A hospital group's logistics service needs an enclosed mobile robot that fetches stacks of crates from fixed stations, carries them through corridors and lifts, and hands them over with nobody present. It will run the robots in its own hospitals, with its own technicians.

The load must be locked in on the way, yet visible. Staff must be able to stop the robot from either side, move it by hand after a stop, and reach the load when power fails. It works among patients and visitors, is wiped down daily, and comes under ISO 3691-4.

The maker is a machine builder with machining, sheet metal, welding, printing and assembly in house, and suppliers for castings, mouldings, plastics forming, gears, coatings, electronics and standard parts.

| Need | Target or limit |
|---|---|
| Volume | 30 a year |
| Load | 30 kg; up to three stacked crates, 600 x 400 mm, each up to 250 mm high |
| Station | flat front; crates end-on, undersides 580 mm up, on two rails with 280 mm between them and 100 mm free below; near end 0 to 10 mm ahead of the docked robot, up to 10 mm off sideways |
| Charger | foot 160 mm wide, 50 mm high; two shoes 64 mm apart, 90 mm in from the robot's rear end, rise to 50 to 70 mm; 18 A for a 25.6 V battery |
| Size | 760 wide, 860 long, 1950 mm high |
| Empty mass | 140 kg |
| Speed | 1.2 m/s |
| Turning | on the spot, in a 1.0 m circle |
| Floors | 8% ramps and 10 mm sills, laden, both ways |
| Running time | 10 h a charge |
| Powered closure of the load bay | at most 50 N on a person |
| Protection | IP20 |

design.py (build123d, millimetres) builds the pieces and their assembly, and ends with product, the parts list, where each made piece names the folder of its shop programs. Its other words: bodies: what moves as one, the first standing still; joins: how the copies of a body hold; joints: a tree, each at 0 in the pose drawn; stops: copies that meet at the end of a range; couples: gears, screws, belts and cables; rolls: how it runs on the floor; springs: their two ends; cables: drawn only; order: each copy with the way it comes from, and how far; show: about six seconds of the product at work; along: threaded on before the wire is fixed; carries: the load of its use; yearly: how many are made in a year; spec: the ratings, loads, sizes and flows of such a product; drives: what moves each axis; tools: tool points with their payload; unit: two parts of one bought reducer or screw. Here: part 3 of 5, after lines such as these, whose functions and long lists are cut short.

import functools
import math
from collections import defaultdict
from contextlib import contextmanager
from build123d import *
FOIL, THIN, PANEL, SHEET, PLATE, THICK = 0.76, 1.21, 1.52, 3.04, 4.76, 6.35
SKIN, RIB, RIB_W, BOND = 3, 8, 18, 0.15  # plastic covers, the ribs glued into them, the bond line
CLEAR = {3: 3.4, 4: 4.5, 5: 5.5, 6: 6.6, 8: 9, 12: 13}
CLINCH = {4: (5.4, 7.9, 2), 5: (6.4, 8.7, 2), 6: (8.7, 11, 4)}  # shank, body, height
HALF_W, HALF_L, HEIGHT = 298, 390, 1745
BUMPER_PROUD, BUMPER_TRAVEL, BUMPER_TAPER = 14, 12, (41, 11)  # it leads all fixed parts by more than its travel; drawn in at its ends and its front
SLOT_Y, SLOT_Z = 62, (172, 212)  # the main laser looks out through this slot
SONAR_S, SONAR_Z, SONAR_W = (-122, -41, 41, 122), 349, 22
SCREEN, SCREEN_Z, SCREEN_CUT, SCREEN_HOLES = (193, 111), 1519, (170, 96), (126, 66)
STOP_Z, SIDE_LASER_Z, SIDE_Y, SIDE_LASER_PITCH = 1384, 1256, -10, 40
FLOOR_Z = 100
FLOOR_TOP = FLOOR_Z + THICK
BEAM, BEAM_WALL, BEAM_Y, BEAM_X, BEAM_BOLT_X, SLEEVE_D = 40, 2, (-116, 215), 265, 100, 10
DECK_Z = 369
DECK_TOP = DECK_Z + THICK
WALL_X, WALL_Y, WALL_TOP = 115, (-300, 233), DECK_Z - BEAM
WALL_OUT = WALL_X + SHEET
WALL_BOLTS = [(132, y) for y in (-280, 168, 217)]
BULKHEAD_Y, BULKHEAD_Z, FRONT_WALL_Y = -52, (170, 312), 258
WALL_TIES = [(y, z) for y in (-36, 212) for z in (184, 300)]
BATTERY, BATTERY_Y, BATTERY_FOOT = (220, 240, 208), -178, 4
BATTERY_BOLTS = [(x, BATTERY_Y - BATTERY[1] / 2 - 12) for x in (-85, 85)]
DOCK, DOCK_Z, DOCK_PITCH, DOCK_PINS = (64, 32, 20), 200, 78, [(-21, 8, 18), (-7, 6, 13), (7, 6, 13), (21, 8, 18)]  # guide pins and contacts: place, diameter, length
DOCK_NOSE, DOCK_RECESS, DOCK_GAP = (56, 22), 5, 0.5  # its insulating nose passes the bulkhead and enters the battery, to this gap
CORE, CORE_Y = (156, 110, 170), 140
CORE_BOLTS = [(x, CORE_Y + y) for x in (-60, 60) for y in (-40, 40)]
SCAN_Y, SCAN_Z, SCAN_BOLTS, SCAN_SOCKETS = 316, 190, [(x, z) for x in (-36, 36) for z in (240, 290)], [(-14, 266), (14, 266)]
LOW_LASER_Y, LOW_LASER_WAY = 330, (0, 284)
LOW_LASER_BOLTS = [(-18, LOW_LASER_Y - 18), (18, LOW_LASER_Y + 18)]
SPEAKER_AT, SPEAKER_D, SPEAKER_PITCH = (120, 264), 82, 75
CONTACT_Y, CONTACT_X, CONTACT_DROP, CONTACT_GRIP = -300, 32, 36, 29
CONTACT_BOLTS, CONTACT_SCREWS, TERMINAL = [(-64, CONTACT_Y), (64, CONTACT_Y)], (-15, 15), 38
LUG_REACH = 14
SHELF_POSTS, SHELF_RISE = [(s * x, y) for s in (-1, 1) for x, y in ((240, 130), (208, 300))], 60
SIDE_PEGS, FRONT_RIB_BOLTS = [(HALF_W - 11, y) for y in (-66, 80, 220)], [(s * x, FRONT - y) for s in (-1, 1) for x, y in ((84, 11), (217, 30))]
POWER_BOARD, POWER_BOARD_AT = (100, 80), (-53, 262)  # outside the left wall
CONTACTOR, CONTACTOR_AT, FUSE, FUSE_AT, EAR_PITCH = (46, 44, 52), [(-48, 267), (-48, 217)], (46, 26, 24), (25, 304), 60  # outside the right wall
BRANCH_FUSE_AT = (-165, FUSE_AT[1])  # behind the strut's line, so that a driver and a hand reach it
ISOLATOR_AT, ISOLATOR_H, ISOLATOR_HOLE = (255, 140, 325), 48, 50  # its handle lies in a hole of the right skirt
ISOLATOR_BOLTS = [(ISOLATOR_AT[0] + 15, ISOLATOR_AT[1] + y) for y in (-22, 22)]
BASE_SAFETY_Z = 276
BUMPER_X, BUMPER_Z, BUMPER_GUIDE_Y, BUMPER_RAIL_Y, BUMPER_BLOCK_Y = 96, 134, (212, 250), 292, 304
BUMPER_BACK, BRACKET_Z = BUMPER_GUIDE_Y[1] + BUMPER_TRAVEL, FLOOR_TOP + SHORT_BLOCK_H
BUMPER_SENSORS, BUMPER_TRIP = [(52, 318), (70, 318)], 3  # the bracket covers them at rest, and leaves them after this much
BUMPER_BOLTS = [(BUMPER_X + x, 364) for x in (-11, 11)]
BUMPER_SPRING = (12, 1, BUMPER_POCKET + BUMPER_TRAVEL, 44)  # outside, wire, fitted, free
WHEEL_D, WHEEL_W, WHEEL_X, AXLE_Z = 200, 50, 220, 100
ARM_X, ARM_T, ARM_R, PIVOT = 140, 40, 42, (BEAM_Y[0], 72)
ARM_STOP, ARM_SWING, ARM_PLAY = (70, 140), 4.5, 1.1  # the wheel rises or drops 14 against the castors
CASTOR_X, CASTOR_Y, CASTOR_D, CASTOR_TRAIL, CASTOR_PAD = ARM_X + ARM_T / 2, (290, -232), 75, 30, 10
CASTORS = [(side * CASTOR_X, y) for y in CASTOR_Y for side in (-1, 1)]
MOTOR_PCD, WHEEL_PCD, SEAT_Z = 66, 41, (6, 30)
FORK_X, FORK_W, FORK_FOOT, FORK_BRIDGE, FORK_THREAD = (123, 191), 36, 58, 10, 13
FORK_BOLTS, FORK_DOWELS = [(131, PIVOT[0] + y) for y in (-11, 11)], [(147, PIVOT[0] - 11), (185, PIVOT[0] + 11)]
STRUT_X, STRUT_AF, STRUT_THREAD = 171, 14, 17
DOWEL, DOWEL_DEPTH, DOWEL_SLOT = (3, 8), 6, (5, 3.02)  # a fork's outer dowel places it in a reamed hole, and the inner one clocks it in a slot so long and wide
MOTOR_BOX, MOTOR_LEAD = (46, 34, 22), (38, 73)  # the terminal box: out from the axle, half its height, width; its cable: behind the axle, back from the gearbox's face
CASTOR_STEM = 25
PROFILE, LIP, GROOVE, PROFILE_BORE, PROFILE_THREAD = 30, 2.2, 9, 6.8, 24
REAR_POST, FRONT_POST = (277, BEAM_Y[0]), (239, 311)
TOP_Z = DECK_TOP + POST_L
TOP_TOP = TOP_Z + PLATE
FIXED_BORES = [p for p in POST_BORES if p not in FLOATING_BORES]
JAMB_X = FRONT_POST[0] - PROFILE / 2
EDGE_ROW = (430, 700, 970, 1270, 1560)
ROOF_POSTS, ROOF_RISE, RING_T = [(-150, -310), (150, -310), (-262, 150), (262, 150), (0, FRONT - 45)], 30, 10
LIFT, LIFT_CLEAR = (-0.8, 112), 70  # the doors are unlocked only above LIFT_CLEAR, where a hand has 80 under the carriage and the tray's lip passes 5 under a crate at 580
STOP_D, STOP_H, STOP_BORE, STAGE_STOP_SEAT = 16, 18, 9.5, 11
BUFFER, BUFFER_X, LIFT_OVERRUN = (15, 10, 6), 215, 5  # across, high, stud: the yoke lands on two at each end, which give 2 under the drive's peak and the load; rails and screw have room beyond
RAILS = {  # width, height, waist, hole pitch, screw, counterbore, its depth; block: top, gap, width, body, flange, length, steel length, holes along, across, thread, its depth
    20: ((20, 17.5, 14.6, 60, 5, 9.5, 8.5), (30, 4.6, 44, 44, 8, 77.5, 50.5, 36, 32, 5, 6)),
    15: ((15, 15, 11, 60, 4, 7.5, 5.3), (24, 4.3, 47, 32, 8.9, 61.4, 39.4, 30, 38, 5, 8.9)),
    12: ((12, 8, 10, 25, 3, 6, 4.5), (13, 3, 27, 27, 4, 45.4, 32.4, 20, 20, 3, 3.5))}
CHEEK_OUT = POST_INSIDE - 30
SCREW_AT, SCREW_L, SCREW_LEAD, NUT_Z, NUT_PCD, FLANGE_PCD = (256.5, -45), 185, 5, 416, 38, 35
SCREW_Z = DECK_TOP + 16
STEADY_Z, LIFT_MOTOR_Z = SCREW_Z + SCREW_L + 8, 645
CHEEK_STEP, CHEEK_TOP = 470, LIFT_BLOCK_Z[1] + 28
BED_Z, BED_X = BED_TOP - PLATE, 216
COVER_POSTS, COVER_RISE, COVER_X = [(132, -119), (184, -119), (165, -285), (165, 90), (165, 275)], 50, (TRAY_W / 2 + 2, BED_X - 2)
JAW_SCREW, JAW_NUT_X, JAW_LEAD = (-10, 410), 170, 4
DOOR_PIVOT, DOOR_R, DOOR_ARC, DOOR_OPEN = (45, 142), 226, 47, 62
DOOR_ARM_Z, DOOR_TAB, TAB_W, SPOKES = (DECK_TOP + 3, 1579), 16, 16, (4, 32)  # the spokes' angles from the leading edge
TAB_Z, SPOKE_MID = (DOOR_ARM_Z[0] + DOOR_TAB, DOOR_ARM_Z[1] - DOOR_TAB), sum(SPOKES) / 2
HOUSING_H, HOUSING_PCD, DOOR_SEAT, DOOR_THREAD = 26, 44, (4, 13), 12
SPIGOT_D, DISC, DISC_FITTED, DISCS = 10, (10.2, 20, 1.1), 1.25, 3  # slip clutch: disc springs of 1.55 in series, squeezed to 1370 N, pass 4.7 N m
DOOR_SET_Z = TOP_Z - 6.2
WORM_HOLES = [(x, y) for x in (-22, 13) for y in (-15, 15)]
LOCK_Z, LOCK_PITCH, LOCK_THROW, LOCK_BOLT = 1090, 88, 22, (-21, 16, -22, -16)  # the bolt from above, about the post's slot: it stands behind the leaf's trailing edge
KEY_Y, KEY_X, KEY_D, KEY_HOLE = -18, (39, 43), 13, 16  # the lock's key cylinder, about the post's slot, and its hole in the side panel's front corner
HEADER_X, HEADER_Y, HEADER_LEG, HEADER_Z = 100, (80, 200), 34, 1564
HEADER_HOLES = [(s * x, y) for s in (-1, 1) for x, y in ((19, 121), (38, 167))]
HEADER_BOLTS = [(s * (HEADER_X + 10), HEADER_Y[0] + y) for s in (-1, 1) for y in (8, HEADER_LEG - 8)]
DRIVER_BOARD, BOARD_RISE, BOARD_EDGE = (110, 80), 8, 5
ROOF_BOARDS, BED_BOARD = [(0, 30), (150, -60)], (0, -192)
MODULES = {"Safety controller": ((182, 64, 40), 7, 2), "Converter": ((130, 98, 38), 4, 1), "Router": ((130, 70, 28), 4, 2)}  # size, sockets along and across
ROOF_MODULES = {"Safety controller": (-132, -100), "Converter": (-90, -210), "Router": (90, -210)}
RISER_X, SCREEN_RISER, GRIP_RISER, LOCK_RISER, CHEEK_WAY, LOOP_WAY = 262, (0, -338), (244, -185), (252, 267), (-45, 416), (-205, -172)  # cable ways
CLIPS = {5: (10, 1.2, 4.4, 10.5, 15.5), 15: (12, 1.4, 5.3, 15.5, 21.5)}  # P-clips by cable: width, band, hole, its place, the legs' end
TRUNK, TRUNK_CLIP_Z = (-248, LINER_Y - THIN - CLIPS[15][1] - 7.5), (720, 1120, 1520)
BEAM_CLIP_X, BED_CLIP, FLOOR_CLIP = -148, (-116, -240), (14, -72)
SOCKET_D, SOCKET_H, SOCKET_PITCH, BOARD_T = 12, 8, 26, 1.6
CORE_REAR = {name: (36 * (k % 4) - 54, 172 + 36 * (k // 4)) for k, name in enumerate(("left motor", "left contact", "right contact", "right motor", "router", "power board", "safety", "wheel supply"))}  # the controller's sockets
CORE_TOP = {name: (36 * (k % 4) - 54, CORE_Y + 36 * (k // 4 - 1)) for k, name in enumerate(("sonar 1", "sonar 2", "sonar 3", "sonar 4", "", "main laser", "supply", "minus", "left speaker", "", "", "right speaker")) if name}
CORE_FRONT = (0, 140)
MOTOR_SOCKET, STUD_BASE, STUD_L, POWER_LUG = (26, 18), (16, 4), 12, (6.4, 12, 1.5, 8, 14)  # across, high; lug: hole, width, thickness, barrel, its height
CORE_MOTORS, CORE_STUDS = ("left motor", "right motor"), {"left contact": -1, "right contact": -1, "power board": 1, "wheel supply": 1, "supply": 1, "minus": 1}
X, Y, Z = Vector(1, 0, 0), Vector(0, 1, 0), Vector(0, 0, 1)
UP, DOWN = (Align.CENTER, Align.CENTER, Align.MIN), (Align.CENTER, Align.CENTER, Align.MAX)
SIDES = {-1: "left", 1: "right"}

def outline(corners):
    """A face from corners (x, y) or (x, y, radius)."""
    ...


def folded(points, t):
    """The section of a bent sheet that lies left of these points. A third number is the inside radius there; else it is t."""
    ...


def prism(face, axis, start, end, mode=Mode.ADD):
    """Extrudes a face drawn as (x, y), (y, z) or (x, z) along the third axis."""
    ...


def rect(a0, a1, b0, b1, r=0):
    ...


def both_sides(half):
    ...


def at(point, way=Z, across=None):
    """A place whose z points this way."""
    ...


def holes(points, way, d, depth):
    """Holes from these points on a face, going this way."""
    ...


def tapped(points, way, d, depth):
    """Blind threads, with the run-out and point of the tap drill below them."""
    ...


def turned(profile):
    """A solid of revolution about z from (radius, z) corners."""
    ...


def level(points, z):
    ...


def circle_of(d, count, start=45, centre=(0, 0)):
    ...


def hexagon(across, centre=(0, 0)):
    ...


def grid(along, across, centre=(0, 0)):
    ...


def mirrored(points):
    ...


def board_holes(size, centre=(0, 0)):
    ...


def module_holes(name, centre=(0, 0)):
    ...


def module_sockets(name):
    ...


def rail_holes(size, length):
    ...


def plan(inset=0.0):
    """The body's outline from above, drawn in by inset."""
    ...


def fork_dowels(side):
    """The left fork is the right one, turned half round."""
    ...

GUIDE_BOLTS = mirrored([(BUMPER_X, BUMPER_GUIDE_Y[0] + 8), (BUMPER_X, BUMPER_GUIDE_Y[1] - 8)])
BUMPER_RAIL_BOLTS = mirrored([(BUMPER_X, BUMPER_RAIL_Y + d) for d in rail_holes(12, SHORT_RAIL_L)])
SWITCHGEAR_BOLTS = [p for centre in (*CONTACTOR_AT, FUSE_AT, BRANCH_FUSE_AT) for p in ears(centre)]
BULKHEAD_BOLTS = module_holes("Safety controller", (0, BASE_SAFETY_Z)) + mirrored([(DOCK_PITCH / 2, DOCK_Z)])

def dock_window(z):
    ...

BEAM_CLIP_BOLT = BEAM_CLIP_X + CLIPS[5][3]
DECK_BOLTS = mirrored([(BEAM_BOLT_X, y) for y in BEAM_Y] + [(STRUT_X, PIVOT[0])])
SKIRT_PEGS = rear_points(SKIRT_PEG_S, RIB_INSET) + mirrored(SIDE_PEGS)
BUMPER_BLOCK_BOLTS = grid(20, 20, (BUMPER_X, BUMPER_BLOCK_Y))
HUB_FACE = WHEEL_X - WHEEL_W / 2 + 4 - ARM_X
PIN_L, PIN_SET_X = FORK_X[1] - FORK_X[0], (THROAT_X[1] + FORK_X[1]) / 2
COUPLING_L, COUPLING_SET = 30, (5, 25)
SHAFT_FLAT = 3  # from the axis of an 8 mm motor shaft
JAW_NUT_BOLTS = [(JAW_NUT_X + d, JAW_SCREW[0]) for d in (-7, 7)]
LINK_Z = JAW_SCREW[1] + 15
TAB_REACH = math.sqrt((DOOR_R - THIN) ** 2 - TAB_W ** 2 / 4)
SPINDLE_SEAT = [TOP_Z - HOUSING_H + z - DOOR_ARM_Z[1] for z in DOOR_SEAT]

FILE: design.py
def make_door_spindle():
    """Drawn up from the arm's top face. The washer that seats on its end squeezes the clutch's springs."""
    (seat, shoulder), r, end, top = SPINDLE_SEAT, SPIGOT_D / 2, -SHEET - DISCS * DISC_FITTED, TOP_Z - 1.2 - DOOR_ARM_Z[1]
    with BuildPart() as spindle:
        add(turned([(0, end), (r - 0.3, end), (r, end + 0.3), (r, 0), (7.3, 0), (7.3, seat - 1), (7.5, seat), (7.5, shoulder - 1.1), (7.2, shoulder - 1.1), (7.2, shoulder),  # k5 for a 6002
                    (10, shoulder), (10, top - 0.5), (9.5, top), (4.4, top), (4, top - 0.4), (4, top - 12), (0, top - 14.4)]))
        tapped([(0, 0, end)], Z, 6, DOOR_THREAD)
        holes([(10, 0, DOOR_SET_Z - DOOR_ARM_Z[1])], -X, 5, 10)
    return spindle.part


def make_door_pivot():
    """Drawn down from the arm's underside."""
    with BuildPart() as pivot:
        add(turned([(0, 2.8), (SPIGOT_D / 2 - 0.3, 2.8), (SPIGOT_D / 2, 2.5), (SPIGOT_D / 2, 0), (10, 0), (10, -2), (7.47, -2), (7.47, -14.2), (6.7, -15), (0, -15)]))
        tapped([(0, 0, 2.8)], -Z, 6, DOOR_THREAD)
    return pivot.part


def make_door_housing():
    with BuildPart() as housing:
        add(turned([(13, 0), (26.5, 0), (27, 0.5), (27, HOUSING_H - 0.5), (26.5, HOUSING_H), (16.5, HOUSING_H), (16, HOUSING_H - 0.5),
                    (16, DOOR_SEAT[1] + 1.3), (16.85, DOOR_SEAT[1] + 1.3), (16.85, DOOR_SEAT[1]), (16, DOOR_SEAT[1]), (16, DOOR_SEAT[0]), (13, DOOR_SEAT[0])]))  # H7 for a 6002, groove to DIN 472
        holes(level(circle_of(HOUSING_PCD, 3, 270), 0), Z, CLEAR[4], HOUSING_H)
        holes([(0, 27, DOOR_SET_Z - TOP_Z + HOUSING_H)], -Y, 6, 13)  # the spindle's set screw is reached through it
    return housing.part


def make_door_header():
    """Hangs under the two spindles and their clutches. The arms swing ahead of its legs."""
    leg = [(HEADER_X, HEADER_Z), (HEADER_X, TOP_Z - PANEL), (HEADER_X + 18, TOP_Z - PANEL)]
    section = folded([(-x, z) for x, z in reversed(leg)] + leg, PANEL)
    with BuildPart() as header:
        prism(section, "y", HEADER_Y[0], HEADER_Y[0] + HEADER_LEG)
        prism(outline(both_sides([(HEADER_X - 6, HEADER_Y[0]), (HEADER_X - 6, HEADER_Y[1], 12)])), "z", HEADER_Z, HEADER_Z + PANEL)
        holes(level(HEADER_BOLTS, TOP_Z), -Z, CLEAR[4], PANEL)
        holes(level(HEADER_HOLES, HEADER_Z), Z, 7, PANEL)
    return header.part


# ------------------------------------------------------------------ boards
def board(size):
    with BuildPart() as pcb:
        prism(rect(-size[0] / 2, size[0] / 2, -size[1] / 2, size[1] / 2, 3), "z", 0, BOARD_T)
        holes(level(board_holes(size), 0), Z, 3.2, BOARD_T)
    return pcb.part


def make_driver_board():
    return board(DRIVER_BOARD)


def make_power_board():
    return board(POWER_BOARD)


# ------------------------------------------------------------------ bought parts
HEADS = {"ISO4762": {3: (5.5, 3, 2.5), 4: (7, 4, 3), 5: (8.5, 5, 4), 6: (10, 6, 5), 8: (13, 8, 6)},
         "ISO7380": {3: (5.7, 1.65, 2), 4: (7.6, 2.2, 2.5), 5: (9.5, 2.75, 3), 6: (10.5, 3.3, 4), 8: (14, 4.4, 5)}}  # across, high, key
KINDS = {"ISO4762": "Cap screw", "ISO7380": "Button screw", "ISO10642": "Countersunk screw", "ISO4026": "Set screw"}
CAP, BUTTON, SUNK, SET = KINDS


def make_screw(kind, d, length):
    r, tip = d / 2, [(0, -length), (0.38 * d, -length), (d / 2, 0.12 * d - length)]
    if kind == SET:
        head, high, key = [(r, 0)], 0, d / 2
    elif kind == SUNK:
        head, high, key = [(r, -0.62 * d), (1.12 * d, 0)], 0, HEADS[BUTTON][d][2]
    else:
        across, high, key = HEADS[kind][d]
        head = [(r, 0), (across / 2, 0)] + ([(across / 2, 0.9 * high), (0.45 * across, high)] if kind == CAP else [(across / 2, 0.15 * high), (0.42 * across, 0.55 * high), (0.22 * across, high)])
    with BuildPart() as screw:
        add(turned(tip + head + [(0, high)]))
        prism(hexagon(key), "z", high - (0.55 * high or 0.4 * d), high, Mode.SUBTRACT)
    return screw.part


def round_part(profile):
    with BuildPart() as part:
        add(turned(profile))
    return part.part


def sleeve(bore, outside, z0, z1):
    return round_part([(bore / 2, z0), (outside / 2, z0), (outside / 2, z1), (bore / 2, z1)])


def make_tapping_screw():
    return round_part([(0, -9.5), (0.35, -9.5), (1.75, -6.7), (1.75, 0), (3.3, 0), (3.3, 1.7), (2.25, 2.9), (0, 2.9)])


def make_shoulder_screw(d, length, thread, reach, head):
    with BuildPart() as screw:
        add(turned([(0, -length - reach), (thread / 2, -length - reach), (thread / 2, -length), (d / 2 - 0.02, -length), (d / 2 - 0.02, 0), (head[0] / 2, 0), (head[0] / 2, head[1]), (0, head[1])]))
        prism(hexagon(d / 2), "z", head[1] / 2, head[1], Mode.SUBTRACT)
    return screw.part


def make_nut(d, across, high, collar=0):
    with BuildPart() as nut:
        prism(hexagon(across), "z", 0, high)
        if collar:
            Cylinder(0.45 * across, high + collar, align=UP)
        holes([(0, 0, 0)], Z, d, high + collar)
    return nut.part


def make_clinch_nut(d):
    shank, body, high = CLINCH[d]
    return round_part([(d / 2, -0.9), (shank / 2, -0.9), (shank / 2, 0), (body / 2, 0), (body / 2, high), (d / 2, high)])


def make_disc_spring():
    bore, outside, t = DISC
    return round_part([(outside / 2, 0), (outside / 2, t), (bore / 2, DISC_FITTED), (bore / 2, DISC_FITTED - t)])


def make_p_clip(d):
    """Drawn screwed shut, with the cable along y."""
    wide, t, hole, reach, end = CLIPS[d]
    with BuildPart() as clip:
        prism(rect(0, end, 0, 2 * t), "y", -wide / 2, wide / 2)
        add(at((0, 0, d / 2 + t), Y) * turned([(0, -wide / 2), (d / 2 + t - 0.01, -wide / 2), (d / 2 + t - 0.01, wide / 2), (0, wide / 2)]))
        holes([(0, -wide / 2, d / 2 + t)], Y, d, wide)
        holes([(reach, 0, 0)], Z, hole, 2 * t)
    return clip.part


def make_cable_lug(hole=4.3, wide=9, t=1, barrel=6, high=12):
    with BuildPart() as lug:
        prism(rect(-wide / 2, wide / 2, -wide / 2, LUG_REACH + barrel / 2 + 1, 3), "z", 0, t)
        add(Pos(0, LUG_REACH) * turned([(0, 0), (barrel / 2, 0), (barrel / 2, high), (0, high)]))
        holes([(0, 0, 0)], Z, hole, t)
    return lug.part


def make_slot_nut(d):
    """Its sprung ball bears on the floor of the slot, and keeps it at its height."""
    with BuildPart() as nut:
        prism(outline(both_sides([(6, -6.7), (7.9, -4.8), (7.9, -LIP), (3.9, -LIP), (3.9, -0.4)])), "x", -5.5, 10.5)
        add(Pos(7, 0, -GROOVE) * turned([(0, 0), (1.75, 0, 1.5), (1.75, 3), (0, 3)]))
        holes([(0, 0, 0)], -Z, d, 7)
    return nut.part


def make_thumb_screw():
    return round_part([(0, -20), (1.5, -20), (2, -19.5), (2, 0), (4, 0), (4, 6), (8, 6, 0.4), (8, 9.5, 0.4), (0, 9.5)])


def make_buffer():
    across, high, stud = BUFFER
    return round_part([(0, -stud), (2, -stud), (2, 0), (across / 2, 0), (across / 2, high, 1), (0, high)])


def make_blind_rivet():
    """Drawn set in a leaf and its tab."""
    grip = DOOR_R - TAB_REACH + SHEET
    return round_part([(0, -8), (2, -8), (2.9, -grip - 1.6), (2.9, -grip), (2, -grip), (2, 0), (4.2, 0), (4.2, 0.6), (2.7, 1.4), (1.2, 1.7), (1.2, 0.5), (0, 0.5)])


def make_dowel():
    r, long = DOWEL[0] / 2, DOWEL[1]
    return round_part([(0, 0), (r - 0.3, 0), (r, 0.3), (r, long - 0.3), (r - 0.3, long), (0, long)])


def make_flexible_coupling():
    with BuildPart() as coupling:
        add(turned([(4, 0), (10, 0), (10, 10), (9.5, 10), (9.5, COUPLING_L - 10), (10, COUPLING_L - 10), (10, COUPLING_L), (4, COUPLING_L)]))
        holes([(10, 0, z) for z in COUPLING_SET], -X, 4, 10)
    return coupling.part


STANDOFFS = {"Board standoff": (3, BOARD_RISE, 5), "Roof standoff": (4, ROOF_RISE, 5.5), "Shelf standoff": (4, SHELF_RISE, 6), "Cover standoff": (4, COVER_RISE, 6)}  # thread, length, stud


def make_standoff(d, length, stud):
    with BuildPart() as post:
        prism(hexagon(1.5 * d + 1), "z", 0, length)
        Cylinder(d / 2, stud, align=DOWN)
        holes([(0, 0, length)], -Z, d, 2 * d)
    return post.part


BEARINGS = {6000: (10, 26, 8), 6001: (12, 28, 8), 6002: (15, 32, 9), 6005: (25, 47, 12)}


def make_ring(number, inner):
    d, outside, wide = BEARINGS[number]
    race = d + 0.32 * (outside - d)
    r0, r1 = (d / 2, race / 2) if inner else (race / 2 + 0.25, outside / 2)
    return round_part([(r0, 0, 0.4 * inner), (r1, 0, 0.4 * (not inner)), (r1, wide, 0.4 * (not inner)), (r0, wide, 0.4 * inner)])


BUSHES = {"Arm bush": (12, 14, 9, 20), "Door bush": (15, 17, 12, 23), "Jaw screw bush": (8, 10, 5.5, 15)}  # bore, outside, length, flange


def make_bush(bore, outside, length, flange):
    return round_part([(bore / 2 + 0.02, 1 - length), (outside / 2 - 0.4, 1 - length), (outside / 2, 1.8 - length), (outside / 2, 0), (flange / 2, 0), (flange / 2, 1), (bore / 2 + 0.02, 1)])


def make_circlip(bore, outside, t, gap):
    with BuildPart() as clip:
        add(turned([(bore / 2, 0), (outside / 2, 0), (outside / 2, t), (bore / 2, t)]))
        prism(rect(-gap / 2, gap / 2, 0, outside), "z", 0, t, Mode.SUBTRACT)
    return clip.part


def make_shaft_seal():
    return round_part([(23.5, 0), (23.5, 7), (17.5, 7), (16, 4), (16, 3), (17.2, 3), (18.5, 5.5), (22, 5.5), (22, 0)])


def rail_section(size, play):
    wide, high, waist = RAILS[size][0][:3]
    w, n = wide / 2 + play, waist / 2 + play
    return outline(both_sides([(w, -play), (w, 0.45 * high), (n, 0.58 * high), (n, 0.68 * high), (w, 0.8 * high), (w, 0.95 * high + play), (w - 0.05 * high, high + play)]))


def make_rail(size, length):
    _, high, _, _, d, head, sink = RAILS[size][0]
    with BuildPart() as rail:
        prism(rail_section(size, 0), "x", -length / 2, length / 2)
        holes([(x, 0, high) for x in rail_holes(size, length)], -Z, CLEAR[d], high)
        holes([(x, 0, high) for x in rail_holes(size, length)], -Z, head, sink)
    return rail.part


def make_block(size):
    top, gap, wide, body, flange, length, steel, along, across, d, deep = RAILS[size][1]
    with BuildPart() as block:
        prism(rect(-body / 2, body / 2, gap, top), "x", -steel / 2, steel / 2)
        prism(rect(-wide / 2, wide / 2, top - flange, top), "x", -steel / 2, steel / 2)
        prism(rect(-0.485 * body, 0.485 * body, gap, top - 0.05 * (top - gap)), "x", -length / 2, length / 2)  # end caps with wipers
        prism(rail_section(size, 0.05), "x", -length, length, Mode.SUBTRACT)
        holes(level(grid(along, across), top), -Z, d, deep)
    return block.part


def make_castor_head():
    return round_part([(0, -9.9), (8.5, -9.9), (8.5, -7.9), (6, -7.9), (6, -5), (22, -5), (22, 0, 2.5), (6, 0), (6, CASTOR_STEM - 1), (5, CASTOR_STEM), (0, CASTOR_STEM)])


def make_castor_fork():
    axle = CASTOR_D / 2 - FLOOR_Z
    with BuildPart() as fork:
        add(turned([(0, -7.7), (22, -7.7), (22, -5.2), (0, -5.2)]))
        for y in (-17, 14.5):
            prism(outline([(-15, -5.2), (-15, -12), (CASTOR_TRAIL - 3, axle - 11, 6), (CASTOR_TRAIL + 14, axle - 4, 8), (15, -5.2)]), "y", y, y + 2.5)
        prism(rect(-15, 15, -17, 17), "z", -7.7, -5.2)
        add(at((CASTOR_TRAIL, 0, axle), Y) * turned([(0, -20), (6.8, -20), (6.8, -17), (4, -17), (4, 17), (6.8, 17), (6.8, 20), (0, 20)]))
        holes([(0, 0, 0)], -Z, 12.2, 8)
    return fork.part


def make_castor_wheel():
    r = CASTOR_D / 2
    half = [(4.1, 14.3), (9, 14.3), (9, 6), (28, 6), (28, 12.5), (r, 12.5, 5)]
    return round_part([(p[0], -p[1], *p[2:]) for p in half] + half[::-1])


def make_wheel_rim():
    with BuildPart() as rim:
        add(turned([(13.05, 0), (76, 0), (76, -4), (82, -4), (82, WHEEL_W - 4), (78, WHEEL_W - 4), (76, 8), (13.05, 8)]))
        holes(level(circle_of(WHEEL_PCD, 4), 0), Z, CLEAR[6], 8)
        holes(level(circle_of(104, 6, 0), 0), Z, 32, 8)
    return rim.part


def make_tyre():
    return round_part([(82, -4), (WHEEL_D / 2, -4, 8), (WHEEL_D / 2, WHEEL_W - 4, 8), (82, WHEEL_W - 4)])


def make_wheel_gearbox():
    with BuildPart() as gearbox:
        add(turned([(12, -20), (12, -10), (7.05, -10), (7.05, 2), (23.45, 2), (23.45, 0), (40, 0), (40, -50), (0, -50), (0, -20)]))
        holes(level(circle_of(MOTOR_PCD, 4), 0), -Z, 5, 13)
    return gearbox.part


def make_wheel_motor():
    """Its terminal box has a gland seat at each end, so it serves both sides; the lower one is plugged."""
    (out, high, wide), back = MOTOR_BOX, MOTOR_LEAD[1]
    with BuildPart() as motor:
        add(turned([(0, -50), (45, -50, 2), (45, -96, 2), (0, -96)]))
        prism(rect(-out, 0, -high, high, 2), "z", -back - wide / 2, wide / 2 - back)
    return motor.part


def make_wheel_brake():
    return round_part([(0, -96), (36, -96), (36, -120, 2), (0, -120)])


def make_wheel_encoder():
    return round_part([(0, -120), (24, -120), (24, -133, 3), (0, -133)])


KEY = (5, 8, 28)  # width, from, to


def make_wheel_shaft():
    with BuildPart() as shaft:
        add(turned([(0, -19.9), (11.9, -19.9), (11.9, -10.1), (6.99, -10.1), (6.99, 31.5), (6.5, 32), (0, 32)]))
        prism(rect(-KEY[0] / 2, KEY[0] / 2, *KEY[1:], 2.49), "x", 4, 8, Mode.SUBTRACT)
    return shaft.part


def make_key():
    with BuildPart() as key:
        prism(rect(-KEY[0] / 2, KEY[0] / 2, *KEY[1:], 2.49), "x", 4, 4 + KEY[0])
    return key.part


def make_gearmotor():
    """42 mm planetary gearbox, motor, spring brake and encoder, from its face back."""
    with BuildPart() as motor:
        add(turned([(4.05, -12), (4.05, 2), (11.1, 2), (11.1, 0), (21, 0), (21, -44), (20, -44), (20, -46), (21, -46), (21, -112), (19, -112), (19, -136), (16, -136), (16, -150), (0, -150), (0, -12)]))
        holes(level(circle_of(FLANGE_PCD, 4), 0), -Z, 4, 8)
    return motor.part


def make_motor_shaft(out, flat):
    with BuildPart() as shaft:
        add(turned([(0, -11.9), (3.99, -11.9), (3.99, out - 0.4), (3.6, out), (0, out)]))
        prism(rect(SHAFT_FLAT, 5, -5, 5), "z", out - flat, out, Mode.SUBTRACT)
    return shaft.part


def make_worm_motor():
    with BuildPart() as motor:
        prism(rect(-40, 18, -20, 20, 3), "z", -33, 0)
        Cylinder(6.5, 1, align=UP)
        add(at((-40, 0, -16.5), -X) * turned([(0, 0), (15.75, 0), (15.75, 52), (13, 52), (13, 64), (0, 64)]))
        holes([(0, 0, 1)], -Z, 8.1, 13)
        holes(level(WORM_HOLES, 0), -Z, 4, 8)
    return motor.part


DRIVE_END = LIFT_MOTOR_Z - 31 - SCREW_Z


def make_ball_screw():
    with BuildPart() as screw:
        add(turned([(0, -31), (6, -31), (6, 0), (8, 0), (8, SCREW_L), (5, SCREW_L), (5, SCREW_L + 10), (3.99, SCREW_L + 10), (3.99, DRIVE_END), (0, DRIVE_END)]))
        prism(rect(SHAFT_FLAT, 5, -5, 5), "z", DRIVE_END - 13, DRIVE_END, Mode.SUBTRACT)
    return screw.part


def make_ball_nut():
    with BuildPart() as nut:
        add(turned([(8.2, -10), (24, -10), (24, 0), (14, 0), (14, 39.2), (13.2, 40), (8.2, 40)]))
        prism(rect(-20, 20, -25, 25), "z", -10, 40, Mode.INTERSECT)
        holes(level(circle_of(NUT_PCD, 4), 0), -Z, CLEAR[5], 10)
    return nut.part


def make_lock_nut():
    with BuildPart() as nut:
        prism(hexagon(19), "z", -13, -7)
        Cylinder(8.2, 7, align=DOWN)
        holes([(0, 0, 0)], -Z, 12, 13)
    return nut.part


JAW_SCREW_X = (16 - CHEEK_OUT, CHEEK_OUT - 0.5)


def make_jaw_screw():
    left, right = JAW_SCREW_X
    with BuildPart() as screw:
        add(turned([(0, left), (3.99, left), (3.99, left + 22), (5, left + 22), (5, right - 6), (3.98, right - 6), (3.98, right), (0, right)]))
        prism(rect(SHAFT_FLAT, 5, -5, 5), "z", left, left + 19, Mode.SUBTRACT)
    return screw.part


def make_jaw_nut():
    with BuildPart() as nut:
        prism(rect(-11, 11, -9, LINK_Z - JAW_SCREW[1], 1), "x", -12, 12)
        holes([(-12, 0, 0)], X, 10.1, 24)
        holes([(x - JAW_NUT_X, 0, LINK_Z - JAW_SCREW[1]) for x, _ in JAW_NUT_BOLTS], -Z, 4, 9)
    return nut.part


SENSOR_L = 45


def make_proximity_sensor():
    return round_part([(0, 0), (4, 0), (4, 2 - SENSOR_L), (3, 2 - SENSOR_L), (3, -SENSOR_L), (0, -SENSOR_L)])


def cased(size):
    """A boxed unit that stands on z = 0."""
    with BuildPart() as unit:
        prism(rect(-size[0] / 2, size[0] / 2, -size[1] / 2, size[1] / 2, 8), "z", 0, size[2])
        chamfer(unit.edges().group_by(Axis.Z)[-1], 3)
    return unit.part


def sockets(points, way, origin=(0, 0, 0), size=(SOCKET_D, SOCKET_H)):
    """Round keyed sockets, M12 unless a size is given, at these points on a unit whose own origin lies there."""
    with Locations(*[at(Vector(p) - Vector(origin), way) for p in points]):
        Cylinder(size[0] / 2, size[1], align=UP)
        with Locations((0, size[0] / 2)):
            Box(2, 2, size[1], align=UP)


def make_battery():
    """It slides onto the dock's pins. It is drawn out by its handle, and carried by the recess in its top."""
    back, front, high = -BATTERY[1] / 2, BATTERY[1] / 2, BATTERY[2]
    feet = [(x, y - BATTERY_Y) for x, y in BATTERY_BOLTS]
    with BuildPart() as battery:
        add(cased(BATTERY))
        for x, y in feet:
            prism(rect(x - 14, x + 14, y - 10, back + 6, 5), "z", 0, BATTERY_FOOT)
        holes(level(feet, 0), Z, CLEAR[6], BATTERY_FOOT)
        prism(rect(-62, 62, back - 42, back + 16, 14) - rect(-52, 52, back - 32, back + 6, 5), "z", 130, 144)
        prism(rect(-55, 55, -40, 40, 12) - rect(-55, 55, -9, 9), "z", high - 32, high, Mode.SUBTRACT)
        prism(rect(-55, 55, -9, 9), "z", high - 32, high - 10, Mode.SUBTRACT)
        prism(dock_window(DOCK_Z - FLOOR_TOP), "y", front - DOCK_RECESS, front, Mode.SUBTRACT)
        for x, d, long in DOCK_PINS:
            holes([(x, front - DOCK_RECESS, DOCK_Z - FLOOR_TOP)], -Y, d, long + DOCK_GAP)
    return battery.part


def make_battery_dock():
    nose = BATTERY_Y + BATTERY[1] / 2 - DOCK_RECESS + DOCK_GAP - BULKHEAD_Y
    with BuildPart() as dock:
        add(eared(DOCK, DOCK_PITCH))
        prism(rect(-DOCK_NOSE[0] / 2, DOCK_NOSE[0] / 2, -DOCK_NOSE[1] / 2, DOCK_NOSE[1] / 2, 4), "z", nose, 0)
        for x, d, long in DOCK_PINS:
            add(Pos(x, 0, nose) * turned([(0, -long), (d / 2 - 1, -long), (d / 2, 2 - long), (d / 2, 0), (0, 0)]))
    return dock.part


def core_inlet(name):
    """Where a cable meets the controller's case, and the way out there."""
    if name in CORE_TOP:
        return Vector(*CORE_TOP[name], FLOOR_TOP + CORE[2]), Z
    return Vector(CORE_REAR[name][0], CORE_Y - CORE[1] / 2, CORE_REAR[name][1]), -Y


def core_stud(name):
    """The seat of a lug on its stud, with y toward the cable."""
    point, out = core_inlet(name)
    aside = (Y if name in CORE_TOP else Z) * CORE_STUDS[name]
    return at(point + aside * LUG_REACH + out * STUD_BASE[1], out, out.cross(aside))


CORE_ORIGIN = Vector(0, CORE_Y, FLOOR_TOP)


def make_controller():
    with BuildPart() as controller:
        add(cased(CORE))
        holes([(x, y - CORE_Y, 0) for x, y in CORE_BOLTS], Z, 5, 12)
        sockets([(CORE_FRONT[0], CORE_Y + CORE[1] / 2, CORE_FRONT[1])], Y, CORE_ORIGIN)
        for name in CORE_TOP | CORE_REAR:
            point, out = core_inlet(name)
            if name in CORE_STUDS:
                add(Pos(-CORE_ORIGIN) * core_stud(name) * turned([(0, -STUD_BASE[1]), (STUD_BASE[0] / 2, -STUD_BASE[1]), (STUD_BASE[0] / 2, 0), (3, 0), (3, STUD_L), (0, STUD_L)]))
            else:
                sockets([point], out, CORE_ORIGIN, *[MOTOR_SOCKET] * (name in CORE_MOTORS))
    return controller.part


def eared(size, pitch):
    """A boxed unit with a screw lug at each end."""
    with BuildPart() as unit:
        prism(rect(-size[0] / 2, size[0] / 2, -size[1] / 2, size[1] / 2, 3), "z", 0, size[2])
        prism(rect(-pitch / 2 - 6, pitch / 2 + 6, -10, 10, 3), "z", 0, 3)
        holes([(-pitch / 2, 0, 0), (pitch / 2, 0, 0)], Z, CLEAR[4], 3)
    return unit.part


def make_module(name):
    size = MODULES[name][0]
    with BuildPart() as module:
        add(eared(size, 2 * module_holes(name)[1][0]))
        sockets(module_sockets(name), Z)
    return module.part


LOCK_HEEL = 8  # the bolt's heel ends its throw both ways


def make_door_lock():
    _, tail, y0, y1 = LOCK_BOLT
    end = tail + LOCK_THROW + 2
    with BuildPart() as lock:
        prism(rect(-9, 33, -LOCK_PITCH / 2 - 8, LOCK_PITCH / 2 + 8, 3), "y", -3, 0)
        prism(outline([(4, y0 - 4, 2), (end, y0 - 4, 2), (end, -3, 12), (4, -3, 2)]), "z", -35, 35)
        prism(rect(y0 - 0.1, y1 + 0.1, -9.1, 9.1), "x", 4, tail, Mode.SUBTRACT)
        prism(rect(y0 - 0.1, y1 + 0.1, -13.1, 13.1), "x", tail - LOCK_HEEL, tail + LOCK_THROW, Mode.SUBTRACT)
        holes([(0, 0, k * LOCK_PITCH / 2) for k in (-1, 1)], -Y, CLEAR[4], 3)
        holes([(KEY_X[0], KEY_Y, 0)], X, KEY_D, KEY_X[1] - KEY_X[0])
    return lock.part


def make_lock_cylinder():
    back, face = KEY_X
    with BuildPart() as cylinder:
        add(at((0, KEY_Y, 0), X) * turned([(0, back), (KEY_D / 2, back), (KEY_D / 2, face, 0.8), (0, face)]))
        prism(rect(KEY_Y - 1, KEY_Y + 1, -4, 4), "x", back + 1, face, Mode.SUBTRACT)
    return cylinder.part


def make_lock_bolt():
    tip, tail, y0, y1 = LOCK_BOLT
    with BuildPart() as bolt:
        prism(rect(tip, tail, -9, 9, 1), "y", y0, y1)
        prism(rect(tail - LOCK_HEEL, tail, -13, 13), "y", y0, y1)
    return bolt.part


def make_main_laser():
    with BuildPart() as laser:
        prism(rect(-51, 51, FRONT_WALL_Y - SCAN_Y, 47, 6), "z", 24, 116)
        add(turned([(0, -36), (40, -36, 4), (47, 24), (0, 24)]))
        holes([(x, FRONT_WALL_Y - SCAN_Y, z - SCAN_Z) for x, z in SCAN_BOLTS], Y, 5, 8)
        sockets([(x, FRONT_WALL_Y, z) for x, z in SCAN_SOCKETS], -Y, (0, SCAN_Y, SCAN_Z))
    return laser.part


def make_low_laser():
    with BuildPart() as laser:
        prism(rect(-25, 25, -25, 25, 4), "z", -28, 0)
        add(turned([(0, -62), (18, -62, 3), (23, -28), (0, -28)]))
        holes([(x, y - LOW_LASER_Y, 0) for x, y in LOW_LASER_BOLTS], -Z, 4, 8)
    return laser.part


def make_side_laser():
    out = 685 / 2 - HALF_W
    with BuildPart() as laser:
        add(turned([(0, 0), (29, 0), (29, 14, 20), (22, out - 9), (30, out - 9, 1), (30, out - 4, 3), (16, out, 30), (0, out)]))
        add(Pos(0, -27) * turned([(0, 0), (5, 0), (5, 12, 2), (0, 12)]))  # status lamp
        holes(mirrored([(SIDE_LASER_PITCH / 2, 0, 0)]), Z, 4, 8)
    return laser.part


def make_speaker():
    with BuildPart() as speaker:
        prism(rect(-45, 45, -45, 45, 8), "z", 0, 2)
        add(turned([(0, -35), (25, -35), (25, -20), (SPEAKER_D / 2, 0), (0, 0)]))
        add(turned([(0, -8), (10, -12), (SPEAKER_D / 2 - 4, 2), (0, 2)]), mode=Mode.SUBTRACT)
        holes(level(grid(SPEAKER_PITCH, SPEAKER_PITCH), 0), Z, 4, 2)
    return speaker.part


def make_sonar():
    with BuildPart() as sonar:
        prism(rect(-SONAR_W / 2, SONAR_W / 2, -SONAR_W / 2, SONAR_W / 2, 4.7), "z", 0, 2.6)
        Cylinder(8, 18, align=DOWN)
        holes([(0, 0, 2.6)], -Z, 14, 0.6)
    return sonar.part


def make_screen_frame():
    with BuildPart() as screen:
        prism(rect(-SCREEN[0] / 2, SCREEN[0] / 2, -SCREEN[1] / 2, SCREEN[1] / 2, 6), "z", 0, 2)
        prism(rect(2 - SCREEN_CUT[0] / 2, SCREEN_CUT[0] / 2 - 2, 2 - SCREEN_CUT[1] / 2, SCREEN_CUT[1] / 2 - 2, 2), "z", -SKIN - 17, 0)
        prism(rect(-77, 77, -43, 43), "z", 1, 2, Mode.SUBTRACT)
        holes(level(grid(*SCREEN_HOLES), -SKIN - 17), Z, 3, 6)
    return screen.part


def make_screen_glass():
    with BuildPart() as glass:
        prism(rect(-77, 77, -43, 43), "z", 1, 2)
    return glass.part


def make_button_body():
    return round_part([(0, -26), (6.8, -26), (6.8, -15), (8, -15), (8, 0), (9, 0), (9, 1.4), (8.2, 2), (6.05, 2), (6.05, -2), (7, -2), (7, -3), (0, -3)])


def make_button_cap():
    return round_part([(0, -3), (6.95, -3), (6.95, -2), (6, -2), (6, 3.5, 1.5), (0, 3.5)])


def make_stop_body():
    return round_part([(0, -35), (10, -35), (10, -14), (11, -14), (11, 0), (13, 0), (13, 3), (0, 3)])


def make_stop_head():
    return round_part([(0, 3), (13.5, 3), (13.5, 13), (14.5, 13), (14.5, 22, 2), (0, 22)])


def make_isolator():
    """Drawn from its bracket's back, with the handle toward -z."""
    with BuildPart() as switch:
        prism(rect(-20, 20, -20, 20, 8), "z", 0, ISOLATOR_H - 12)
        add(turned([(0, -18), (9, -18), (9, -14), (11, -14), (11, 0), (0, 0)]))
        prism(rect(-8.5, 8.5, -2.5, 2.5, 2), "z", -40, -18)
        with Locations((-10, 0, ISOLATOR_H), (10, 0, ISOLATOR_H)):
            Cylinder(4, 12, align=DOWN)  # terminals
    return switch.part


def make_antenna():
    return round_part([(0, -4.5), (3, -4.5), (3, 0), (7, 0), (7, 12), (5, 16), (4, 62, 3), (0, 62)])


def make_led_strip():
    with BuildPart() as strip:
        prism(plan(6) - plan(14), "z", -2, 0)
    return strip.part

# ------------------------------------------------------------------ assembly, in the order of work
PLACES, BODIES, JOINS, STEPS, SCREWS = defaultdict(list), defaultdict(list, chassis=[]), [], [[]], {}


def copy(name, place=Location(), body="chassis"):
    PLACES[name].append(place)
    BODIES[body].append(f"{name}-{len(PLACES[name])}")
    return BODIES[body][-1]


def put(names, way=None, travel=0):
    STEPS[-1].append({"put": names} | ({"from": list(way), "travel": travel} if way is not None and STEPS[-1] else {}))
    return names


def fit(name, places=Location(), way=None, travel=0, body="chassis", to=None, by=None):
    """Puts copies of a piece in their places, coming from that way, and joins them to a copy that is there."""
    names = put([copy(name, place, body) for place in (places if isinstance(places, list) else [places])], way, travel)
    JOINS.extend([one, to, by] for one in names if to)
    return names[0]


def screws(kind, d, length, points, way, body="chassis", sunk_by=0):
    """Screws driven this way from these points. Those in metal threads get medium thread locker."""
    SCREWS[name := f"{KINDS[kind]} M{d}x{length}"] = (kind, d, length)
    return fit(name, [at(p, -way) for p in points], -way, length + sunk_by + 3, body)


def by_the_front(*moves):
    """The step before comes in through the doorway, and ends with these moves taken backward."""
    STEPS[-1][-1] = {"put": STEPS[-1][-1]["put"], "path": [list(move) for move in (*moves, Y * 2 * HALF_L)]}


def pressed(name, points, way, host, body="chassis", travel=8):
    """Inserts, clinch nuts or bushes that come from this way."""
    return fit(name, [at(p, way) for p in points], way, travel, body, host, "press")


def bearing(number, place, way, travel, shaft_body, housing_body):
    """The outer ring slides into its H7 seat, and is shut in there."""
    return put([copy(f"Bearing {number} inner", place, shaft_body), copy(f"Bearing {number} outer", place, housing_body)], way, travel)[0]


@contextmanager
def group(name, way=None, travel=0, path=None):
    """What is built aside, and then brought in as one."""
    STEPS.append([])
    yield
    steps = STEPS.pop()
    STEPS[-1].append({"group": name, "steps": steps})
    STEPS[-1].append({"put": ["@" + name]} | ({"path": path} if path else {"from": list(way), "travel": travel} if way is not None else {}))


def hand(side, name):
    return f"{SIDES[side].capitalize()} {name}"


def sided(side, points):
    return [(side * p[0], *p[1:]) for p in points]


def castor(k, plate, body="chassis"):
    """Its stem passes a plate so thick."""
    place = Location((*CASTORS[k], FLOOR_Z), (0, 0, 90))
    wheel = place * at((CASTOR_TRAIL, 0, CASTOR_D / 2 - FLOOR_Z), Y)
    put([copy("Castor head", place, body), copy("Castor fork", place, f"castor {k + 1}"), copy("Castor wheel", wheel, f"castor wheel {k + 1}")], -Z, 30)
    fit("Lock nut M12", Pos(*CASTORS[k], FLOOR_Z + plate), Z, 25, body)


def dowels(points, way, host, body="chassis", proud=DOWEL[1] / 2):
    """Pressed into the face that looks this way."""
    fit("Dowel", [at(Vector(p) + way * (proud - DOWEL[1]), way) for p in points], way, DOWEL[1], body, host, "press")


def drive_unit(side):
    arm_body, wheel_body, out = f"{SIDES[side]} arm", f"{SIDES[side]} wheel", side * X
    axle = at((side * ARM_X, 0, AXLE_Z), out, side * Y)
    along = lambda z: axle * Pos(0, 0, z)
    on = lambda points, z: [(axle * Pos(x, y, z)).position for x, y in points]
    with group(f"{SIDES[side]} drive", -Z, 150):
        arm = fit(hand(side, "swing arm"), axle, body=arm_body)
        pressed("Arm bush", [(side * ARM_X, *PIVOT)], -out, arm, arm_body, 12)
        pressed("Arm bush", [(side * (ARM_X + ARM_T), *PIVOT)], out, arm, arm_body, 12)
        rings = [bearing(6005, along(z), out, ARM_T, wheel_body, arm_body) for z in (SEAT_Z[0], sum(SEAT_Z) / 2)]
        fit("Bore circlip", along(SEAT_Z[1]), out, 14, arm_body, arm, "snap")
        fit("Shaft seal", along(ARM_T - 7), out, 10, arm_body, arm, "press")
        hub = fit("Wheel hub", axle, out, 45, wheel_body)
        JOINS.extend([ring, hub, "press"] for ring in rings)
        fit("Hub circlip", along(SEAT_Z[0] - 1.2), -out, 8, wheel_body, hub, "snap")
        with group(f"{SIDES[side]} gearmotor", -out, 40):
            put([copy(f"Wheel {part}", axle * Rot(0, 0, 90 - 90 * side), arm_body) for part in ("gearbox", "motor", "brake", "encoder")] + [shaft := copy("Wheel shaft", axle, wheel_body)])
            fit("Key", axle, side * Y, 10, wheel_body, shaft, "press")
        screws(CAP, 5, 45, on(circle_of(MOTOR_PCD, 4), ARM_T - 6), -out, arm_body)
        put([copy("Wheel rim", along(HUB_FACE), wheel_body), copy("Tyre", along(HUB_FACE), wheel_body)], out, 20)
        screws(CAP, 6, 20, on(circle_of(WHEEL_PCD, 4), HUB_FACE + 8), -out, wheel_body)
        castor(CASTORS.index((side * CASTOR_X, CASTOR_Y[1])), CASTOR_PAD, arm_body)
    fit("Pivot pin", at((side * FORK_X[0], *PIVOT), out), out, PIN_L + 5)
    screws(SET, 5, 8, [(side * PIN_SET_X, PIVOT[0], PIVOT[1] - 13.98)], Z)
    fit("Arm stop", at((side * (ARM_X - 30), *ARM_STOP), -out), -out, 46, arm_body)


BOARD_PLACES = {"power": at((-WALL_OUT, *POWER_BOARD_AT), -X, Z), "carriage": at((*BED_BOARD, BED_Z), -Z, -X), "doors": Pos(*ROOF_BOARDS[0], TOP_TOP), "lift": Pos(*ROOF_BOARDS[1], TOP_TOP)}
MODULE_PLACES = {name: Pos(*centre, TOP_TOP) for name, centre in ROOF_MODULES.items()} | {"base safety": at((0, BULKHEAD_Y, BASE_SAFETY_Z), Y, X)}


def mount_board(name, place, size, way, body="chassis"):
    spots = [(place * Pos(x, y)).position for x, y in board_holes(size)]
    fit("Board standoff", [at(p, way) for p in spots], way, 8, body)
    fit(name, place * Pos(0, 0, BOARD_RISE), way, 10, body)
    screws(BUTTON, 3, 6, [p + way * (BOARD_RISE + BOARD_T) for p in spots], -way, body)


def sensors(points, way, seat, body="chassis", nut_ahead=False):
    """Proximity sensors with their faces at these points, looking this way. A nut locks each, on a seat so far behind its face."""
    fit("Proximity sensor", [at(p, way) for p in points], -way, SENSOR_L, body)
    out = way if nut_ahead else -way
    fit("Sensor nut", [at(Vector(p) - way * seat, out) for p in points], out, round(seat if nut_ahead else SENSOR_L - seat) + 2, body)


def clip_under(point, side=1, body="chassis"):
    """A P-clip under a plate, with its screw on that side of the cable."""
    legs = Vector(point) + X * side * CLIPS[5][3] - Z * 2 * CLIPS[5][1]
    fit("Cable clip", at(point, -Z, side * X), -Z, 10, body)
    fit("Washer M4", at(legs, -Z), -Z, 8, body)
    screws(BUTTON, 4, 8, [legs - Z * 0.8], Z, body)


def side_wall(side):
    with group(f"{SIDES[side]} wall", Z, 230):
        sheet = fit(hand(side, "wall"))
        pressed("Clinch nut M6", sided(side, level(WALL_BOLTS, FLOOR_TOP + SHEET)), Z, sheet)
        pressed("Clinch nut M6", [(side * BEAM_BOLT_X, y, WALL_TOP - SHEET) for y in BEAM_Y], -Z, sheet)
        if side > 0:
            pressed("Clinch nut M4", [(WALL_X, y, z) for y, z in SWITCHGEAR_BOLTS], -X, sheet)
    screws(CAP, 6, 20, sided(side, level(FORK_BOLTS, FLOOR_TOP + SHEET)), -Z)
    screws(CAP, 6, 16, sided(side, level(WALL_BOLTS[:1], FLOOR_Z)), Z)


def tie_wall(side, ties):
    screws(BUTTON, 5, 10, [(side * WALL_OUT, y, z) for y, z in ties], -side * X)


def build_chassis():
    pressed("Clinch nut M6", level(BATTERY_BOLTS, FLOOR_Z), -Z, fit("Rear floor", Pos(0, 0, FLOOR_Z)))
    for side in SIDES:
        with group(f"{SIDES[side]} fork", -Z, 15):
            dowels(level(fork_dowels(side), FLOOR_Z), Z, fit("Pivot fork", Location((0, PIVOT[0], 0), (0, 0, 90 - 90 * side))))
        fit("Strut", Pos(side * STRUT_X, PIVOT[0], FLOOR_TOP), Z, 10)
        screws(SUNK, 6, 30, [(side * STRUT_X, PIVOT[0], FLOOR_Z - FORK_BRIDGE)], Z, sunk_by=FLOOR_Z - FORK_BRIDGE - FORK_FOOT)
    side_wall(-1)
    with group("bulkhead", X, 20):
        bulkhead = fit("Bulkhead")
        for side in SIDES:
            pressed("Clinch nut M5", [(side * (WALL_X - SHEET), y, z) for y, z in WALL_TIES[:2]], -side * X, bulkhead)
        pressed("Clinch nut M4", [(x, BULKHEAD_Y - SHEET, z) for x, z in BULKHEAD_BOLTS], -Y, bulkhead)
        fit("Safety controller", MODULE_PLACES["base safety"], Y, 30)
        fit("Battery dock", at((0, BULKHEAD_Y, DOCK_Z), Y, X), Y, 35)
        screws(BUTTON, 4, 8, [(x, BULKHEAD_Y + 3, z) for x, z in BULKHEAD_BOLTS], -Y)
    tie_wall(-1, WALL_TIES[:2])
    side_wall(1)
    tie_wall(1, WALL_TIES[:2])
    with group("front floor", -Z, 20):
        pressed("Cable bush", level([LOW_LASER_WAY], FLOOR_TOP), Z, fit("Front floor", Pos(0, 0, FLOOR_Z)))
    screws(CAP, 6, 16, level(mirrored(WALL_BOLTS[1:]), FLOOR_Z), Z)
    for k in (0, 1):
        castor(k, THICK)
    for side in SIDES:
        drive_unit(side)


def bumper_slide(side):
    x = side * BUMPER_X
    fit("Short rail", at((x, BUMPER_RAIL_Y, FLOOR_TOP), Z, Y), Z, 10)
    screws(CAP, 3, 8, [(*p, FLOOR_TOP + 3.5) for p in BUMPER_RAIL_BOLTS if p[0] == x], -Z)
    fit("Short block", at((x, BUMPER_BLOCK_Y, FLOOR_TOP), Z, Y), Y, 55, "bumper")
    with group(f"{SIDES[side]} bumper guide", Z, 20):
        fit("Bumper guide", at((x, BUMPER_GUIDE_Y[0], BUMPER_Z), Y, -X))
        fit("Bumper spring", at((x, BUMPER_BACK - BUMPER_SPRING[2], BUMPER_Z), Y), Y, 25)
        fit(hand(side, "bumper bracket"), way=Y, travel=10, body="bumper")
        fit("Bumper pin", at((x, BUMPER_GUIDE_Y[0], BUMPER_Z), -Y), -Y, 62, "bumper")
        fit("Thin nut M6", at((x, BUMPER_BACK + SHEET, BUMPER_Z), Y), Y, 8, "bumper")
    screws(CAP, 5, 16, [(*p, FLOOR_Z) for p in GUIDE_BOLTS if p[0] == x], Z)
    screws(CAP, 3, 6, sided(side, level(BUMPER_BLOCK_BOLTS, BRACKET_Z + SHEET)), -Z, "bumper")
    sensors(sided(side, level(BUMPER_SENSORS, BRACKET_Z - 1.5)), Z, BRACKET_Z - 1.5 - FLOOR_Z)


def build_base():
    mount_board("Power board", BOARD_PLACES["power"], POWER_BOARD, -X)
    fit("Contactor", [at((WALL_OUT, *centre), X, Y) for centre in CONTACTOR_AT], X, 10)
    fit("Main fuse", at((WALL_OUT, *FUSE_AT), X, Y), X, 10)
    fit("Branch fuse", at((WALL_OUT, *BRANCH_FUSE_AT), X, Y), X, 10)
    screws(BUTTON, 4, 8, [(WALL_OUT + 3, y, z) for y, z in SWITCHGEAR_BOLTS], -X, sunk_by=CONTACTOR[2])
    fit("Controller", Pos(CORE_ORIGIN), Z, 230)
    screws(CAP, 5, 16, level(CORE_BOLTS, FLOOR_Z), Z)
    for face, out in ((CORE_REAR, -Y), (CORE_TOP, Z)):
        for name, rise in (("Power lug", 0), ("Lock nut M6", POWER_LUG[2])):
            fit(name, [core_stud(stud) * Pos(0, 0, rise) for stud in CORE_STUDS if stud in face], out, STUD_L + 3)
    with group("charge contacts", -Z, 25):
        under, terminals = FLOOR_Z - CONTACT_DROP - PLATE, mirrored([(CONTACT_X, CONTACT_Y + TERMINAL)])
        fit("Contact block", at((0, CONTACT_Y, FLOOR_Z), -Z, -X))
        fit("Charge contact", [Pos(x, CONTACT_Y, under) for x, _ in terminals], -Z, 10)
        screws(SUNK, 4, 16, [(x, CONTACT_Y + y, under) for x, _ in terminals for y in CONTACT_SCREWS], Z)
        screws(SUNK, 4, 12, level(terminals, under), Z)
        for name, rise in (("Cable lug", 0), ("Lock nut M4", 1)):
            fit(name, [Pos(x, y, under + PLATE + rise) for x, y in terminals], Z, 14)
    screws(CAP, 5, 35, level(CONTACT_BOLTS, FLOOR_Z - CONTACT_GRIP), Z, sunk_by=CONTACT_DROP - CONTACT_GRIP)
    for side in SIDES:
        clip_under((side * FLOOR_CLIP[0], FLOOR_CLIP[1], FLOOR_Z), side)
    fit("Low laser", Pos(0, LOW_LASER_Y, FLOOR_Z), -Z, 10)
    screws(BUTTON, 4, 12, level(LOW_LASER_BOLTS, FLOOR_TOP), -Z)
    for side in SIDES:
        bumper_slide(side)
    fit("Shelf standoff", [Pos(x, y, FLOOR_TOP) for x, y in SHELF_POSTS], Z, 10)
    fit("Laser shelf", Pos(0, 0, FLOOR_TOP + SHELF_RISE), Y, 320)
    screws(BUTTON, 4, 8, level(SHELF_POSTS, FLOOR_TOP + SHELF_RISE + THIN), -Z)
    with group("main laser", Y, 140):
        sheet = fit("Front wall")
        for side in SIDES:
            pressed("Clinch nut M5", [(side * (WALL_X - SHEET), y, z) for y, z in WALL_TIES[2:]], -side * X, sheet)
        fit("Main laser", Pos(0, SCAN_Y, SCAN_Z), Y, 15)
        screws(BUTTON, 5, 10, [(x, FRONT_WALL_Y - SHEET, z) for x, z in SCAN_BOLTS], Y)
    for side in SIDES:
        tie_wall(side, WALL_TIES[2:])
        fit("Loudspeaker", at((side * WALL_OUT, *SPEAKER_AT), side * X), side * X, 40)
        screws(BUTTON, 3, 6, [(side * (WALL_OUT + 2), y, z) for y, z in grid(SPEAKER_PITCH, SPEAKER_PITCH, SPEAKER_AT)], -side * X)
    with group("bumper", Y, 100):
        bumper = fit("Bumper", body="bumper")
        for side in SIDES:
            with group(f"{SIDES[side]} bumper block", -Y, 20):
                block = fit("Bumper block", Pos(side * BUMPER_X, 0), body="bumper", to=bumper, by="glue")
                pressed("Insert M4", sided(side, level(BUMPER_BOLTS, BRACKET_Z)), Z, block, "bumper")
        fit("Front rib", Pos(0, BUMPER_PROUD, SLOT_Z[0] - RIB), Z, 15, "bumper", bumper, "glue")
    screws(BUTTON, 4, 8, level(mirrored(BUMPER_BOLTS), BRACKET_Z + SHEET), -Z, "bumper")
    with group("pivot beam", Z, 15):
        fit("Pivot beam", Pos(0, BEAM_Y[0], WALL_TOP))
        fit("Cable clip", at((BEAM_CLIP_X, BEAM_Y[0], WALL_TOP), -Z, X), -Z, 10)
        fit("Tapping screw", at((BEAM_CLIP_BOLT, BEAM_Y[0], WALL_TOP - 2 * CLIPS[5][1]), -Z), -Z, 13)
    fit("Cross beam", Pos(0, BEAM_Y[1], WALL_TOP), Z, 10)
    fit("Beam sleeve", [Pos(x, y, WALL_TOP + BEAM_WALL) for x, y in DECK_BOLTS], Z, BEAM)


def slot_nuts(d, points, way):
    """They slide in from the top of a post, and stay where they are pushed."""
    fit(f"Slot nut M{d}", [at(p, way, Z) for p in points], Z, round(TOP_Z + 10 - min(z for _, _, z in points)))


def door_place(side, z, flipped=False):
    return Location((side * DOOR_PIVOT[0], DOOR_PIVOT[1], z), (0, 0, -side * SPOKE_MID)) * Rot(0, 180 * flipped, 0)


def door_arm(side, upper):
    body, way, z = f"{SIDES[side]} door", -Z if upper else Z, DOOR_ARM_Z[upper]
    fit("Door arm", door_place(side, z, upper), way, 10, body)
    face = Vector(side * DOOR_PIVOT[0], DOOR_PIVOT[1], z) + way * SHEET
    if upper:
        for k in range(DISCS):  # every second one is turned over
            fit("Disc spring", at(face + way * DISC_FITTED, -way) if k % 2 else at(face, way), way, 5, body)
            face += way * DISC_FITTED
    fit("Large washer M6", at(face, way), way, 5, body)
    screws(BUTTON, 6, 12, [face + way * 1.6], -way, body)


def build_frame():
    with group("frame", Z, 20):
        deck = fit("Deck plate", Pos(0, 0, DECK_Z))
        pressed("Door bush", level(mirrored([DOOR_PIVOT]), DECK_TOP), Z, deck, travel=14)
        pressed("Cable bush", level([TRUNK, LOOP_WAY], DECK_TOP), Z, deck)
        fit("Deck cover", Pos(0, 0, DECK_TOP), Z, 10, to=deck, by="glue")
        with group("isolator", -Z, 15):
            fit("Isolator bracket")
            fit("Isolator", at(ISOLATOR_AT, -X, Y), -X, 45)
            fit("Panel nut M22", at(Vector(ISOLATOR_AT) + X * SHEET, X, Y), X, 40)
        screws(BUTTON, 4, 8, level(ISOLATOR_BOLTS, DECK_Z - SHEET), Z)
        screws(CAP, 4, 6, level(SKIRT_PEGS, DECK_Z), Z)  # their heads are the skirts' pegs
        fit("Rear post", Pos(*REAR_POST, DECK_TOP), Z, 10)
        fit("Front post", [Pos(x, y, DECK_TOP) for x, y in mirrored([FRONT_POST])], Z, 10)
        screws(CAP, 8, 25, level(FIXED_BORES, DECK_Z), Z)
    for x, length in ((BEAM_BOLT_X, 55), (STRUT_X, 60)):
        screws(SUNK, 6, length, [(*p, DECK_TOP) for p in DECK_BOLTS if abs(p[0]) == x], -Z)
    with group("front skirt", Y, 100):
        skirt = fit("Front skirt")
        rib = fit("Front rib", Pos(0, 0, DECK_Z - RIB), Z, 15, to=skirt, by="glue")
        pressed("Insert M4", level(FRONT_RIB_BOLTS, DECK_Z), Z, rib)
    screws(SUNK, 4, 12, level(FRONT_RIB_BOLTS, DECK_TOP), -Z)
    for side in SIDES:
        body = f"{SIDES[side]} door"
        fit("Door pivot", door_place(side, DOOR_ARM_Z[0]), Z, 20, body)
        door_arm(side, upper=False)
        slot_nuts(4, [(side * JAMB_X, FRONT_POST[1], z) for z in EDGE_ROW], -side * X)


LIFT_STOP_Z, WASHER_T = CHEEK_TOP + LIFT[1] + BUFFER[1], {4: 0.8, 8: 1.6}


def washered(kind, d, length, points, way):
    """Screws on washers, in holes that let a piece float until they are tight."""
    fit(f"Washer M{d}", [at(p, -way) for p in points], -way, length + 3)
    screws(kind, d, length, [Vector(p) - way * WASHER_T[d] for p in points], way)


def end_stops(points, way, body):
    fit("Stage stop", [at(p, way) for p in points], way, 5, body)
    fit("Washer M4", [at(Vector(p) + way * STAGE_STOP_SEAT, way) for p in points], way, 10, body)
    screws(CAP, 4, 16, [Vector(p) + way * (STAGE_STOP_SEAT + 0.8) for p in points], -way, body, STOP_H - STAGE_STOP_SEAT)
